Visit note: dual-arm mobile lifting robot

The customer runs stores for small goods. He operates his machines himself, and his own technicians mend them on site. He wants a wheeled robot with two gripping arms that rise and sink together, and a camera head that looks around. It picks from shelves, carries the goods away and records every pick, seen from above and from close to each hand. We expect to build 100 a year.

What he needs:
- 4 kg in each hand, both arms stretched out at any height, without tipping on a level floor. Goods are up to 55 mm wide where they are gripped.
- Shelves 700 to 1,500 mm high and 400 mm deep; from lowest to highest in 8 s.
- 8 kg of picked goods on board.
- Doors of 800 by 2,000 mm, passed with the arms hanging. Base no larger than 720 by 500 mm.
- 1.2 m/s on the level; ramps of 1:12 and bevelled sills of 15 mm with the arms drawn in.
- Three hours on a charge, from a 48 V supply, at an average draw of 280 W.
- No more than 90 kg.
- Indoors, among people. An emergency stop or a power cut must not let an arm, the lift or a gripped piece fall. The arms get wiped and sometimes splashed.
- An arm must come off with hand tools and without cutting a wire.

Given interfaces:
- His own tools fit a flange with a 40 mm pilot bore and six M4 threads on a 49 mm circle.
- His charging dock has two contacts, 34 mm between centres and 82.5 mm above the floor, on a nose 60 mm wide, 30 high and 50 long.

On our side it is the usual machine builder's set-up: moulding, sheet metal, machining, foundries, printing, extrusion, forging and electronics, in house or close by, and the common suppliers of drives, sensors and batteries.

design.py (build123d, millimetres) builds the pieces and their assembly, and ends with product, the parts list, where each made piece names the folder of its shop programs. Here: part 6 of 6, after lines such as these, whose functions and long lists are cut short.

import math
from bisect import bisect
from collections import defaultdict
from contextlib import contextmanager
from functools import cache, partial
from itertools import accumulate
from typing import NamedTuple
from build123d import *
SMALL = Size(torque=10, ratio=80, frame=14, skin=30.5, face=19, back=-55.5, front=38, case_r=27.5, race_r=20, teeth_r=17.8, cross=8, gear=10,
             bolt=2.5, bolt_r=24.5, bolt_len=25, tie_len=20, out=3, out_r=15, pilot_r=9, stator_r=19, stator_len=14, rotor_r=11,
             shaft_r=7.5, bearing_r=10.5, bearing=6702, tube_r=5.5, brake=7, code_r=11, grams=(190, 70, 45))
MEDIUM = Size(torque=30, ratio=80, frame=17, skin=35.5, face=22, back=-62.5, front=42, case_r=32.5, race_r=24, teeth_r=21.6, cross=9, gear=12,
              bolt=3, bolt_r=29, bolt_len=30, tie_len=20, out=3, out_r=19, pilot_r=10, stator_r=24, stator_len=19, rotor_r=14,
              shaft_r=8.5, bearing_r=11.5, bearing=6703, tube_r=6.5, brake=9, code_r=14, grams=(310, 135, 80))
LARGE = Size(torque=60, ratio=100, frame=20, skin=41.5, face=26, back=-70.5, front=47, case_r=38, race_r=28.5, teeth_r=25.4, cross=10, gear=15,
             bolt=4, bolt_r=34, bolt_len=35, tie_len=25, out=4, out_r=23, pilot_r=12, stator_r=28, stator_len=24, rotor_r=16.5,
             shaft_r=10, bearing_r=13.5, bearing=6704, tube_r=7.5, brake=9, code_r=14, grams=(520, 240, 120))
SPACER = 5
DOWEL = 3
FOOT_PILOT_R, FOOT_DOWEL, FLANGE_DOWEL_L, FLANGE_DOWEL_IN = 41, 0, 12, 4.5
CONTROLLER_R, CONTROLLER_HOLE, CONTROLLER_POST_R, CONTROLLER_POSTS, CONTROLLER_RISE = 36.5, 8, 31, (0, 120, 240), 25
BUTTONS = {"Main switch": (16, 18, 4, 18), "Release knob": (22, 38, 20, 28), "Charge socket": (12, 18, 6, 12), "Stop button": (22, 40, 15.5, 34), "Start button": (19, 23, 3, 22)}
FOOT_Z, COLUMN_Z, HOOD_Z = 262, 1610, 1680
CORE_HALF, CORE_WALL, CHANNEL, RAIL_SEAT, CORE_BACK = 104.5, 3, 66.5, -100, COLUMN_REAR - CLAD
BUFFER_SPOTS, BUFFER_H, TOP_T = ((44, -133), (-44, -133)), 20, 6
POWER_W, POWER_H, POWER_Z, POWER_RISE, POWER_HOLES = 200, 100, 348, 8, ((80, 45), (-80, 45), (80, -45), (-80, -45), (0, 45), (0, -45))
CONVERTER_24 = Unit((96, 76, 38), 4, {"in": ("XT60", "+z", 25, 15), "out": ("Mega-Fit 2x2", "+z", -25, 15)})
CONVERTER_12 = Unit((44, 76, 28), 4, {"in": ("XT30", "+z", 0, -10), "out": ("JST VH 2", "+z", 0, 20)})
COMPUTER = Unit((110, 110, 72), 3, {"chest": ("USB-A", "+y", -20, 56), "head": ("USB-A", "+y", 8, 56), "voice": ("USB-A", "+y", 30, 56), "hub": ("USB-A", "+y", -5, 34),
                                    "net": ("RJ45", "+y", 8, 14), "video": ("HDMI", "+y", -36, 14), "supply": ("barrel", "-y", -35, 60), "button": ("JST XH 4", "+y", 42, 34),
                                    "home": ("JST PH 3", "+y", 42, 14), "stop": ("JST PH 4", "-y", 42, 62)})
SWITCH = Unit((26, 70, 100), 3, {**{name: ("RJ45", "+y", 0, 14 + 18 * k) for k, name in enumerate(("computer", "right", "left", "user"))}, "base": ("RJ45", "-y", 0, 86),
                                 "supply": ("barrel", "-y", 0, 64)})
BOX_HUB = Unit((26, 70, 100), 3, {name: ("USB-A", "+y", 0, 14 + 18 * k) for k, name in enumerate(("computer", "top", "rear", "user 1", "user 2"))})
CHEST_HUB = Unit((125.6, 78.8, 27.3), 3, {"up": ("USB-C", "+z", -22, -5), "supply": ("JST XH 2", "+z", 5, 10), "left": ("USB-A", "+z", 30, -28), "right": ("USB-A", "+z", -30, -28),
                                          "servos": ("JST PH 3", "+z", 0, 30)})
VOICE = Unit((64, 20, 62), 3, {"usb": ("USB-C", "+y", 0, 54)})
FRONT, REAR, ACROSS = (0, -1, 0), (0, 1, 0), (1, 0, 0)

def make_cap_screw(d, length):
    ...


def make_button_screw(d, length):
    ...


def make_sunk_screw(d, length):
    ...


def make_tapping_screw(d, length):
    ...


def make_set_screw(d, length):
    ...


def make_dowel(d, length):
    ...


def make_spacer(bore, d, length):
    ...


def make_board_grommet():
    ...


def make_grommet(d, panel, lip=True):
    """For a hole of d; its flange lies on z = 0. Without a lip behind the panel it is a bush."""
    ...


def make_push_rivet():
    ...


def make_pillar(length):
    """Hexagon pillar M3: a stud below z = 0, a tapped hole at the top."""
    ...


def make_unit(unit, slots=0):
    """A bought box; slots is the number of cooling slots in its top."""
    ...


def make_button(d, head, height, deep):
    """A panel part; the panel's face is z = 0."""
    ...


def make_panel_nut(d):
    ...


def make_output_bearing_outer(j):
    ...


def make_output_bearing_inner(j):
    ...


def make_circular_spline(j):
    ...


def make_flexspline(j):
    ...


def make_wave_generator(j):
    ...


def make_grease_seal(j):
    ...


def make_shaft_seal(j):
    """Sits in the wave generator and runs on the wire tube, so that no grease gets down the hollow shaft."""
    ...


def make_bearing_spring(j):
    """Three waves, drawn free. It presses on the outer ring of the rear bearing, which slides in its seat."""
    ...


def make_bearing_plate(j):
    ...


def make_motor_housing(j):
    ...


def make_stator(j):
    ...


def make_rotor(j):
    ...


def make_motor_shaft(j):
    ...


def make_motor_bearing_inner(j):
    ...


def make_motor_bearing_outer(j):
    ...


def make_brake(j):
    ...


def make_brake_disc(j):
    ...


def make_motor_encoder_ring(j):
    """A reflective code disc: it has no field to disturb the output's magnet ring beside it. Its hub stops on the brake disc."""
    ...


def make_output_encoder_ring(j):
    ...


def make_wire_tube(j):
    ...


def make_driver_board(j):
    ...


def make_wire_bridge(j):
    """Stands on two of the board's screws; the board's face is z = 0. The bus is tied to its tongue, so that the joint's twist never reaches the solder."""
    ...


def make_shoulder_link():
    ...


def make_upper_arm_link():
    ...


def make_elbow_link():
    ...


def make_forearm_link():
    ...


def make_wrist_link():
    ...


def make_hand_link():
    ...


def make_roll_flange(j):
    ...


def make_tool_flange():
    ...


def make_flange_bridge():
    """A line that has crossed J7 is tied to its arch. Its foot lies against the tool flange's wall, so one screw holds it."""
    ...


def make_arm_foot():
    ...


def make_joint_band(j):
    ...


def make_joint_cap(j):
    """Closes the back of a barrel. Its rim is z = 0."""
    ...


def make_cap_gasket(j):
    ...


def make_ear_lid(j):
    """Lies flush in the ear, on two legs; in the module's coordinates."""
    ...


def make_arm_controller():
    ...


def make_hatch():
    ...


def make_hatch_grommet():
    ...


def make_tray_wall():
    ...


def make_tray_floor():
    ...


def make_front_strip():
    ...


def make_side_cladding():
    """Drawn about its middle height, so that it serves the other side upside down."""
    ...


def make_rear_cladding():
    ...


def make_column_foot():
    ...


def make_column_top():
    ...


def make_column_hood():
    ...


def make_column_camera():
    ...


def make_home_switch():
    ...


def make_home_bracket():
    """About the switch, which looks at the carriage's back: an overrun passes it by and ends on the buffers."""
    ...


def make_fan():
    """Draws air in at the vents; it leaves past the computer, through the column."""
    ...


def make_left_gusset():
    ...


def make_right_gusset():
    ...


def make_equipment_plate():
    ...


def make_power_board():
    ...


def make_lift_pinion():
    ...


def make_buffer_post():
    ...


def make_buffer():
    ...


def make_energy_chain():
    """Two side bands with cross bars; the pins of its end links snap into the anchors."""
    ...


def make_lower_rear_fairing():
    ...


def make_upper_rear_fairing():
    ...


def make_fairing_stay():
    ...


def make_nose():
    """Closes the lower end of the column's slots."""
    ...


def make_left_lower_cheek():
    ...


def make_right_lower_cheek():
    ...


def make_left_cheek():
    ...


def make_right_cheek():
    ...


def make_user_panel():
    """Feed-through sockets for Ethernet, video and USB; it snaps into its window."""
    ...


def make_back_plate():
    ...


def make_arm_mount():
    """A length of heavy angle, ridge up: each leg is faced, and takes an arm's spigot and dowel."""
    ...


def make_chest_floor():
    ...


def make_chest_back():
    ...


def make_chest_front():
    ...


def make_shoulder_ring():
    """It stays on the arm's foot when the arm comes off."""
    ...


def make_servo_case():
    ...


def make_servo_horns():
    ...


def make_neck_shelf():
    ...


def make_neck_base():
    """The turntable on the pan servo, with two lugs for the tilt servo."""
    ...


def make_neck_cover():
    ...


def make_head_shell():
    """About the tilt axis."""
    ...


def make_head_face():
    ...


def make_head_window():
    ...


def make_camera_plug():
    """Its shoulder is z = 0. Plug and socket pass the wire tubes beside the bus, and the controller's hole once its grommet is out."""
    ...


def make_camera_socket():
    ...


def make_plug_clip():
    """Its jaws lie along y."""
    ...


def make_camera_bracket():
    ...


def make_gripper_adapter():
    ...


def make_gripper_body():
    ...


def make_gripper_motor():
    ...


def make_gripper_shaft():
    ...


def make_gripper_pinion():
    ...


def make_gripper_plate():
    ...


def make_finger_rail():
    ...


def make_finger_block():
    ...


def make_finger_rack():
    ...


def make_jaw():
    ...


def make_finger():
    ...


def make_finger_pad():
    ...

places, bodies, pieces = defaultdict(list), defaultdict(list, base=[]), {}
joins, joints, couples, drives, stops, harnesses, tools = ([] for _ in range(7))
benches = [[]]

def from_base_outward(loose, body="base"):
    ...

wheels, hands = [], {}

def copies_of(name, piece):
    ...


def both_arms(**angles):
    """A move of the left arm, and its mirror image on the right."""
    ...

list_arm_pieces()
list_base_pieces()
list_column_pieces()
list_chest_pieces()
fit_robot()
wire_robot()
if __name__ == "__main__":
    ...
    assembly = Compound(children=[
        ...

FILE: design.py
        *copies_of("Rotor 60", make_rotor(LARGE)),  # Rotor 60
        *copies_of("Motor bearing inner 60", make_motor_bearing_inner(LARGE)),  # Motor bearing inner 60
        *copies_of("Motor bearing outer 60", make_motor_bearing_outer(LARGE)),  # Motor bearing outer 60
        *copies_of("Bearing plate 60", make_bearing_plate(LARGE)),  # Bearing plate 60
        *copies_of("Wave generator 60", make_wave_generator(LARGE)),  # Wave generator 60
        *copies_of("Bearing spring 60", make_bearing_spring(LARGE)),  # Bearing spring 60
        *copies_of("Shaft seal 60", make_shaft_seal(LARGE)),  # Shaft seal 60
        *copies_of("Grease seal 60", make_grease_seal(LARGE)),  # Grease seal 60
        *copies_of("Circular spline 60", make_circular_spline(LARGE)),  # Circular spline 60
        *copies_of("Output bearing outer 60", make_output_bearing_outer(LARGE)),  # Output bearing outer 60
        *copies_of("Flexspline 60", make_flexspline(LARGE)),  # Flexspline 60
        *copies_of("Output bearing inner 60", make_output_bearing_inner(LARGE)),  # Output bearing inner 60
        *copies_of("Brake disc 60", make_brake_disc(LARGE)),  # Brake disc 60
        *copies_of("Brake 60", make_brake(LARGE)),  # Brake 60
        *copies_of("Motor encoder ring 60", make_motor_encoder_ring(LARGE)),  # Motor encoder ring 60
        *copies_of("Wire tube 60", make_wire_tube(LARGE)),  # Wire tube 60
        *copies_of("Output encoder ring 60", make_output_encoder_ring(LARGE)),  # Output encoder ring 60
        *copies_of("Board spacer", make_spacer(2.7, 4.5, SPACER)),  # Board spacer
        *copies_of("Driver board 60", make_driver_board(LARGE)),  # Driver board 60
        *copies_of("Wire bridge 60", make_wire_bridge(LARGE)),  # Wire bridge 60
        *copies_of("Dowel", make_dowel(DOWEL, 8)),  # Dowel
        *copies_of("Lift pinion", make_lift_pinion()),  # Lift pinion
        *copies_of("Energy chain", make_energy_chain()),  # Energy chain
        *copies_of("Column foot", make_column_foot()),  # Column foot
        *copies_of("Strip dowel", make_dowel(4, 20)),  # Strip dowel
        *copies_of("Buffer post", make_buffer_post()),  # Buffer post
        *copies_of("Buffer", make_buffer()),  # Buffer
        *copies_of("Front strip", make_front_strip()),  # Front strip
        *copies_of("Column top", make_column_top()),  # Column top
        *copies_of("Home switch", make_home_switch()),  # Home switch
        *copies_of("Home bracket", make_home_bracket()),  # Home bracket
        *copies_of("Panel nut M8", make_panel_nut(8)),  # Panel nut M8
        *copies_of("Side cladding", make_side_cladding()),  # Side cladding
        *copies_of("Rear cladding", make_rear_cladding()),  # Rear cladding
        *copies_of("Left gusset", make_left_gusset()),  # Left gusset
        *copies_of("Fan", make_fan()),  # Fan
        *copies_of("Right gusset", make_right_gusset()),  # Right gusset
        *copies_of("Equipment plate", make_equipment_plate()),  # Equipment plate
        *copies_of("Computer", make_unit(COMPUTER, 12)),  # Computer
        *copies_of("Network switch", make_unit(SWITCH)),  # Network switch
        *copies_of("Box hub", make_unit(BOX_HUB)),  # Box hub
        *copies_of("Short pillar", make_pillar(POWER_RISE)),  # Short pillar
        *copies_of("Power board", make_power_board()),  # Power board
        *copies_of("Hatch", make_hatch()),  # Hatch
        *copies_of("Hatch grommet", make_hatch_grommet()),  # Hatch grommet
        *copies_of("Arm converter", make_unit(CONVERTER_24)),  # Arm converter
        *copies_of("Computer converter", make_unit(CONVERTER_12)),  # Computer converter
        *copies_of("Column grommet", make_grommet(22, CORE_WALL)),  # Column grommet
        *copies_of("Duct bush", make_grommet(14, 4, False)),  # Duct bush
        *copies_of("Top grommet", make_grommet(22, TOP_T)),  # Top grommet
        *copies_of("Column hood", make_column_hood()),  # Column hood
        *copies_of("Column camera", make_column_camera()),  # Column camera
        *copies_of("Back plate", make_back_plate()),  # Back plate
        *copies_of("Arm mount", make_arm_mount()),  # Arm mount
        *copies_of("Neck shelf", make_neck_shelf()),  # Neck shelf
        *copies_of("Servo case", make_servo_case()),  # Servo case
        *copies_of("Servo horns", make_servo_horns()),  # Servo horns
        *copies_of("Chest back", make_chest_back()),  # Chest back
        *copies_of("Long pillar", make_pillar(CONTROLLER_RISE)),  # Long pillar
        *copies_of("Arm controller", make_arm_controller()),  # Arm controller
        *copies_of("Board grommet", make_board_grommet()),  # Board grommet
        *copies_of("Flange dowel", make_dowel(DOWEL, FLANGE_DOWEL_L)),  # Flange dowel
        *copies_of("Arm foot", make_arm_foot()),  # Arm foot
        *copies_of("Shoulder ring", make_shoulder_ring()),  # Shoulder ring
        *copies_of("Joint band 60", make_joint_band(LARGE)),  # Joint band 60
        *copies_of("Roll flange 60", make_roll_flange(LARGE)),  # Roll flange 60
        *copies_of("Shoulder link", make_shoulder_link()),  # Shoulder link
        *copies_of("Upper arm link", make_upper_arm_link()),  # Upper arm link
        *copies_of("Joint band 30", make_joint_band(MEDIUM)),  # Joint band 30
        *copies_of("Motor housing 30", make_motor_housing(MEDIUM)),  # Motor housing 30
        *copies_of("Stator 30", make_stator(MEDIUM)),  # Stator 30
        *copies_of("Motor shaft 30", make_motor_shaft(MEDIUM)),  # Motor shaft 30
        *copies_of("Rotor 30", make_rotor(MEDIUM)),  # Rotor 30
        *copies_of("Motor bearing inner 30", make_motor_bearing_inner(MEDIUM)),  # Motor bearing inner 30
        *copies_of("Motor bearing outer 30", make_motor_bearing_outer(MEDIUM)),  # Motor bearing outer 30
        *copies_of("Bearing plate 30", make_bearing_plate(MEDIUM)),  # Bearing plate 30
        *copies_of("Wave generator 30", make_wave_generator(MEDIUM)),  # Wave generator 30
        *copies_of("Bearing spring 30", make_bearing_spring(MEDIUM)),  # Bearing spring 30
        *copies_of("Shaft seal 30", make_shaft_seal(MEDIUM)),  # Shaft seal 30
        *copies_of("Grease seal 30", make_grease_seal(MEDIUM)),  # Grease seal 30
        *copies_of("Circular spline 30", make_circular_spline(MEDIUM)),  # Circular spline 30
        *copies_of("Output bearing outer 30", make_output_bearing_outer(MEDIUM)),  # Output bearing outer 30
        *copies_of("Flexspline 30", make_flexspline(MEDIUM)),  # Flexspline 30
        *copies_of("Output bearing inner 30", make_output_bearing_inner(MEDIUM)),  # Output bearing inner 30
        *copies_of("Brake disc 30", make_brake_disc(MEDIUM)),  # Brake disc 30
        *copies_of("Brake 30", make_brake(MEDIUM)),  # Brake 30
        *copies_of("Motor encoder ring 30", make_motor_encoder_ring(MEDIUM)),  # Motor encoder ring 30
        *copies_of("Wire tube 30", make_wire_tube(MEDIUM)),  # Wire tube 30
        *copies_of("Output encoder ring 30", make_output_encoder_ring(MEDIUM)),  # Output encoder ring 30
        *copies_of("Driver board 30", make_driver_board(MEDIUM)),  # Driver board 30
        *copies_of("Wire bridge 30", make_wire_bridge(MEDIUM)),  # Wire bridge 30
        *copies_of("Roll flange 30", make_roll_flange(MEDIUM)),  # Roll flange 30
        *copies_of("Elbow link", make_elbow_link()),  # Elbow link
        *copies_of("Forearm link", make_forearm_link()),  # Forearm link
        *copies_of("Joint band 10", make_joint_band(SMALL)),  # Joint band 10
        *copies_of("Motor housing 10", make_motor_housing(SMALL)),  # Motor housing 10
        *copies_of("Stator 10", make_stator(SMALL)),  # Stator 10
        *copies_of("Motor shaft 10", make_motor_shaft(SMALL)),  # Motor shaft 10
        *copies_of("Rotor 10", make_rotor(SMALL)),  # Rotor 10
        *copies_of("Motor bearing inner 10", make_motor_bearing_inner(SMALL)),  # Motor bearing inner 10
        *copies_of("Motor bearing outer 10", make_motor_bearing_outer(SMALL)),  # Motor bearing outer 10
        *copies_of("Bearing plate 10", make_bearing_plate(SMALL)),  # Bearing plate 10
        *copies_of("Wave generator 10", make_wave_generator(SMALL)),  # Wave generator 10
        *copies_of("Bearing spring 10", make_bearing_spring(SMALL)),  # Bearing spring 10
        *copies_of("Shaft seal 10", make_shaft_seal(SMALL)),  # Shaft seal 10
        *copies_of("Grease seal 10", make_grease_seal(SMALL)),  # Grease seal 10
        *copies_of("Circular spline 10", make_circular_spline(SMALL)),  # Circular spline 10
        *copies_of("Output bearing outer 10", make_output_bearing_outer(SMALL)),  # Output bearing outer 10
        *copies_of("Flexspline 10", make_flexspline(SMALL)),  # Flexspline 10
        *copies_of("Output bearing inner 10", make_output_bearing_inner(SMALL)),  # Output bearing inner 10
        *copies_of("Brake disc 10", make_brake_disc(SMALL)),  # Brake disc 10
        *copies_of("Brake 10", make_brake(SMALL)),  # Brake 10
        *copies_of("Motor encoder ring 10", make_motor_encoder_ring(SMALL)),  # Motor encoder ring 10
        *copies_of("Wire tube 10", make_wire_tube(SMALL)),  # Wire tube 10
        *copies_of("Output encoder ring 10", make_output_encoder_ring(SMALL)),  # Output encoder ring 10
        *copies_of("Driver board 10", make_driver_board(SMALL)),  # Driver board 10
        *copies_of("Wire bridge 10", make_wire_bridge(SMALL)),  # Wire bridge 10
        *copies_of("Roll flange 10", make_roll_flange(SMALL)),  # Roll flange 10
        *copies_of("Wrist link", make_wrist_link()),  # Wrist link
        *copies_of("Hand link", make_hand_link()),  # Hand link
        *copies_of("Tool flange", make_tool_flange()),  # Tool flange
        *copies_of("Flange bridge", make_flange_bridge()),  # Flange bridge
        *copies_of("Camera bracket", make_camera_bracket()),  # Camera bracket
        *copies_of("Gripper adapter", make_gripper_adapter()),  # Gripper adapter
        *copies_of("Camera socket", make_camera_socket()),  # Camera socket
        *copies_of("Camera plug", make_camera_plug()),  # Camera plug
        *copies_of("Plug clip", make_plug_clip()),  # Plug clip
        *copies_of("Gripper plate", make_gripper_plate()),  # Gripper plate
        *copies_of("Gripper motor", make_gripper_motor()),  # Gripper motor
        *copies_of("Gripper shaft", make_gripper_shaft()),  # Gripper shaft
        *copies_of("Gripper body", make_gripper_body()),  # Gripper body
        *copies_of("Gripper pinion", make_gripper_pinion()),  # Gripper pinion
        *copies_of("Finger rail", make_finger_rail()),  # Finger rail
        *copies_of("Finger block", make_finger_block()),  # Finger block
        *copies_of("Jaw", make_jaw()),  # Jaw
        *copies_of("Finger rack", make_finger_rack()),  # Finger rack
        *copies_of("Finger", make_finger()),  # Finger
        *copies_of("Finger pad", make_finger_pad()),  # Finger pad
        *copies_of("Neck base", make_neck_base()),  # Neck base
        *copies_of("Neck cover", make_neck_cover()),  # Neck cover
        *copies_of("Head shell", make_head_shell()),  # Head shell
        *copies_of("Head face", make_head_face()),  # Head face
        *copies_of("Head window", make_head_window()),  # Head window
        *copies_of("Cap gasket 60", make_cap_gasket(LARGE)),  # Cap gasket 60
        *copies_of("Joint cap 60", make_joint_cap(LARGE)),  # Joint cap 60
        *copies_of("Ear lid 60", make_ear_lid(LARGE)),  # Ear lid 60
        *copies_of("Cap gasket 30", make_cap_gasket(MEDIUM)),  # Cap gasket 30
        *copies_of("Joint cap 30", make_joint_cap(MEDIUM)),  # Joint cap 30
        *copies_of("Ear lid 30", make_ear_lid(MEDIUM)),  # Ear lid 30
        *copies_of("Cap gasket 10", make_cap_gasket(SMALL)),  # Cap gasket 10
        *copies_of("Joint cap 10", make_joint_cap(SMALL)),  # Joint cap 10
        *copies_of("Ear lid 10", make_ear_lid(SMALL)),  # Ear lid 10
        *copies_of("Chest floor", make_chest_floor()),  # Chest floor
        *copies_of("Chest hub", make_unit(CHEST_HUB)),  # Chest hub
        *copies_of("Voice module", make_unit(VOICE)),  # Voice module
        *copies_of("Chest front", make_chest_front()),  # Chest front
        *copies_of("Fairing stay", make_fairing_stay()),  # Fairing stay
        *copies_of("Lower rear fairing", make_lower_rear_fairing()),  # Lower rear fairing
        *copies_of("Upper rear fairing", make_upper_rear_fairing()),  # Upper rear fairing
        *copies_of("Start button", make_button(*BUTTONS["Start button"])),  # Start button
        *copies_of("Panel nut M19", make_panel_nut(19)),  # Panel nut M19
        *copies_of("User panel", make_user_panel()),  # User panel
        *copies_of("Push rivet", make_push_rivet()),  # Push rivet
        *copies_of("Left lower cheek", make_left_lower_cheek()),  # Left lower cheek
        *copies_of("Left cheek", make_left_cheek()),  # Left cheek
        *copies_of("Right lower cheek", make_right_lower_cheek()),  # Right lower cheek
        *copies_of("Right cheek", make_right_cheek()),  # Right cheek
        *copies_of("Nose", make_nose()),  # Nose
        *copies_of("Tray wall", make_tray_wall()),  # Tray wall
        *copies_of("Tray floor", make_tray_floor()),  # Tray floor
        *copies_of("Cap screw M8x20", make_cap_screw(8, 20)),  # Cap screw M8x20
        *copies_of("Button screw M6x10", make_button_screw(6, 10)),  # Button screw M6x10
        *copies_of("Sunk screw M6x20", make_sunk_screw(6, 20)),  # Sunk screw M6x20
        *copies_of("Set screw M4x6", make_set_screw(4, 6)),  # Set screw M4x6
        *copies_of("Set screw M3x4", make_set_screw(3, 4)),  # Set screw M3x4
        *copies_of("Cap screw M5x16", make_cap_screw(5, 16)),  # Cap screw M5x16
        *copies_of("Cap screw M6x25", make_cap_screw(6, 25)),  # Cap screw M6x25
        *copies_of("Button screw M5x10", make_button_screw(5, 10)),  # Button screw M5x10
        *copies_of("Button screw M4x8", make_button_screw(4, 8)),  # Button screw M4x8
        *copies_of("Tapping screw 2.9x9.5", make_tapping_screw(2.9, 9.5)),  # Tapping screw 2.9x9.5
        *copies_of("Button screw M3x6", make_button_screw(3, 6)),  # Button screw M3x6
        *copies_of("Button screw M3x8", make_button_screw(3, 8)),  # Button screw M3x8
        *copies_of("Button screw M4x6", make_button_screw(4, 6)),  # Button screw M4x6
        *copies_of("Tapping screw 3.5x6.5", make_tapping_screw(3.5, 6.5)),  # Tapping screw 3.5x6.5
        *copies_of("Sunk screw M8x20", make_sunk_screw(8, 20)),  # Sunk screw M8x20
        *copies_of("Tapping screw 3.5x13", make_tapping_screw(3.5, 13)),  # Tapping screw 3.5x13
        *copies_of("Sunk screw M4x22", make_sunk_screw(4, 22)),  # Sunk screw M4x22
        *copies_of("Cap screw M4x16", make_cap_screw(4, 16)),  # Cap screw M4x16
        *copies_of("Cap screw M5x20", make_cap_screw(5, 20)),  # Cap screw M5x20
        *copies_of("Button screw M4x10", make_button_screw(4, 10)),  # Button screw M4x10
        *copies_of("Cap screw M6x16", make_cap_screw(6, 16)),  # Cap screw M6x16
        *copies_of("Button screw M2.5x25", make_button_screw(2.5, 25)),  # Button screw M2.5x25
        *copies_of("Button screw M2.5x20", make_button_screw(2.5, 20)),  # Button screw M2.5x20
        *copies_of("Cap screw M4x35", make_cap_screw(4, 35)),  # Cap screw M4x35
        *copies_of("Cap screw M4x12", make_cap_screw(4, 12)),  # Cap screw M4x12
        *copies_of("Button screw M4x12", make_button_screw(4, 12)),  # Button screw M4x12
        *copies_of("Button screw M4x14", make_button_screw(4, 14)),  # Button screw M4x14
        *copies_of("Sunk screw M6x30", make_sunk_screw(6, 30)),  # Sunk screw M6x30
        *copies_of("Cap screw M6x20", make_cap_screw(6, 20)),  # Cap screw M6x20
        *copies_of("Button screw M3x5", make_button_screw(3, 5)),  # Button screw M3x5
        *copies_of("Button screw M6x12", make_button_screw(6, 12)),  # Button screw M6x12
        *copies_of("Button screw M3x25", make_button_screw(3, 25)),  # Button screw M3x25
        *copies_of("Sunk screw M3x12", make_sunk_screw(3, 12)),  # Sunk screw M3x12
        *copies_of("Cap screw M4x10", make_cap_screw(4, 10)),  # Cap screw M4x10
        *copies_of("Cap screw M2x10", make_cap_screw(2, 10)),  # Cap screw M2x10
        *copies_of("Tapping screw 3.5x16", make_tapping_screw(3.5, 16)),  # Tapping screw 3.5x16
        *copies_of("Cap screw M3x30", make_cap_screw(3, 30)),  # Cap screw M3x30
        *copies_of("Cap screw M3x10", make_cap_screw(3, 10)),  # Cap screw M3x10
        *copies_of("Button screw M2.5x18", make_button_screw(2.5, 18)),  # Button screw M2.5x18
        *copies_of("Cap screw M2.5x25", make_cap_screw(2.5, 25)),  # Cap screw M2.5x25
        *copies_of("Sunk screw M4x16", make_sunk_screw(4, 16)),  # Sunk screw M4x16
        *copies_of("Sunk screw M3x10", make_sunk_screw(3, 10)),  # Sunk screw M3x10
        *copies_of("Sunk screw M4x12", make_sunk_screw(4, 12)),  # Sunk screw M4x12
        *copies_of("Cap screw M3x8", make_cap_screw(3, 8)),  # Cap screw M3x8
        *copies_of("Cap screw M2x14", make_cap_screw(2, 14)),  # Cap screw M2x14
        *copies_of("Cap screw M3x12", make_cap_screw(3, 12)),  # Cap screw M3x12
        *copies_of("Sunk screw M2.5x12", make_sunk_screw(2.5, 12)),  # Sunk screw M2.5x12
        *copies_of("Sunk screw M2.5x5", make_sunk_screw(2.5, 5)),  # Sunk screw M2.5x5
        *copies_of("Sunk screw M3x14", make_sunk_screw(3, 14)),  # Sunk screw M3x14
        *copies_of("Cap screw M2x8", make_cap_screw(2, 8)),  # Cap screw M2x8
        *copies_of("Button screw M2.5x8", make_button_screw(2.5, 8)),  # Button screw M2.5x8
        *copies_of("Cap screw M2.5x12", make_cap_screw(2.5, 12)),  # Cap screw M2.5x12
    ])
    product = {
        "name": "Dual-arm mobile lifting robot", "yearly": 100, "pieces": pieces, "bodies": bodies, "joins": joins, "joints": from_base_outward(joints), "stops": stops,
        "couples": couples, "drives": drives, "tools": tools, "order": benches[0], "harnesses": harnesses,
        "rolls": {"along": FRONT, "wheels": wheels},  # it drives with the arms drawn in
        "carries": [{"on": ["Tray floor-1"], "newtons": 80}],
        "spec": {"grams": 90000, "size": [660, 680, HOOD_Z], "volts": 48, "watts": 280, "run_hours": 3},
        "show": [{"move": {"roll": 300, "head pan": 25}, "seconds": 1.5},
                 {"move": {"lift": -460, "head pan": 0, "head tilt": 30, **both_arms(J1=-50, J2=25, J3=30, J4=-50, J5=40, J6=-35, J7=60)}, "seconds": 3},
                 {"move": {"left gripper": -25, "right gripper": -25}, "seconds": 0.7},
                 {"move": {"lift": -240, "head tilt": 10, **both_arms(J4=-75, J6=10)}, "seconds": 1.5}]}
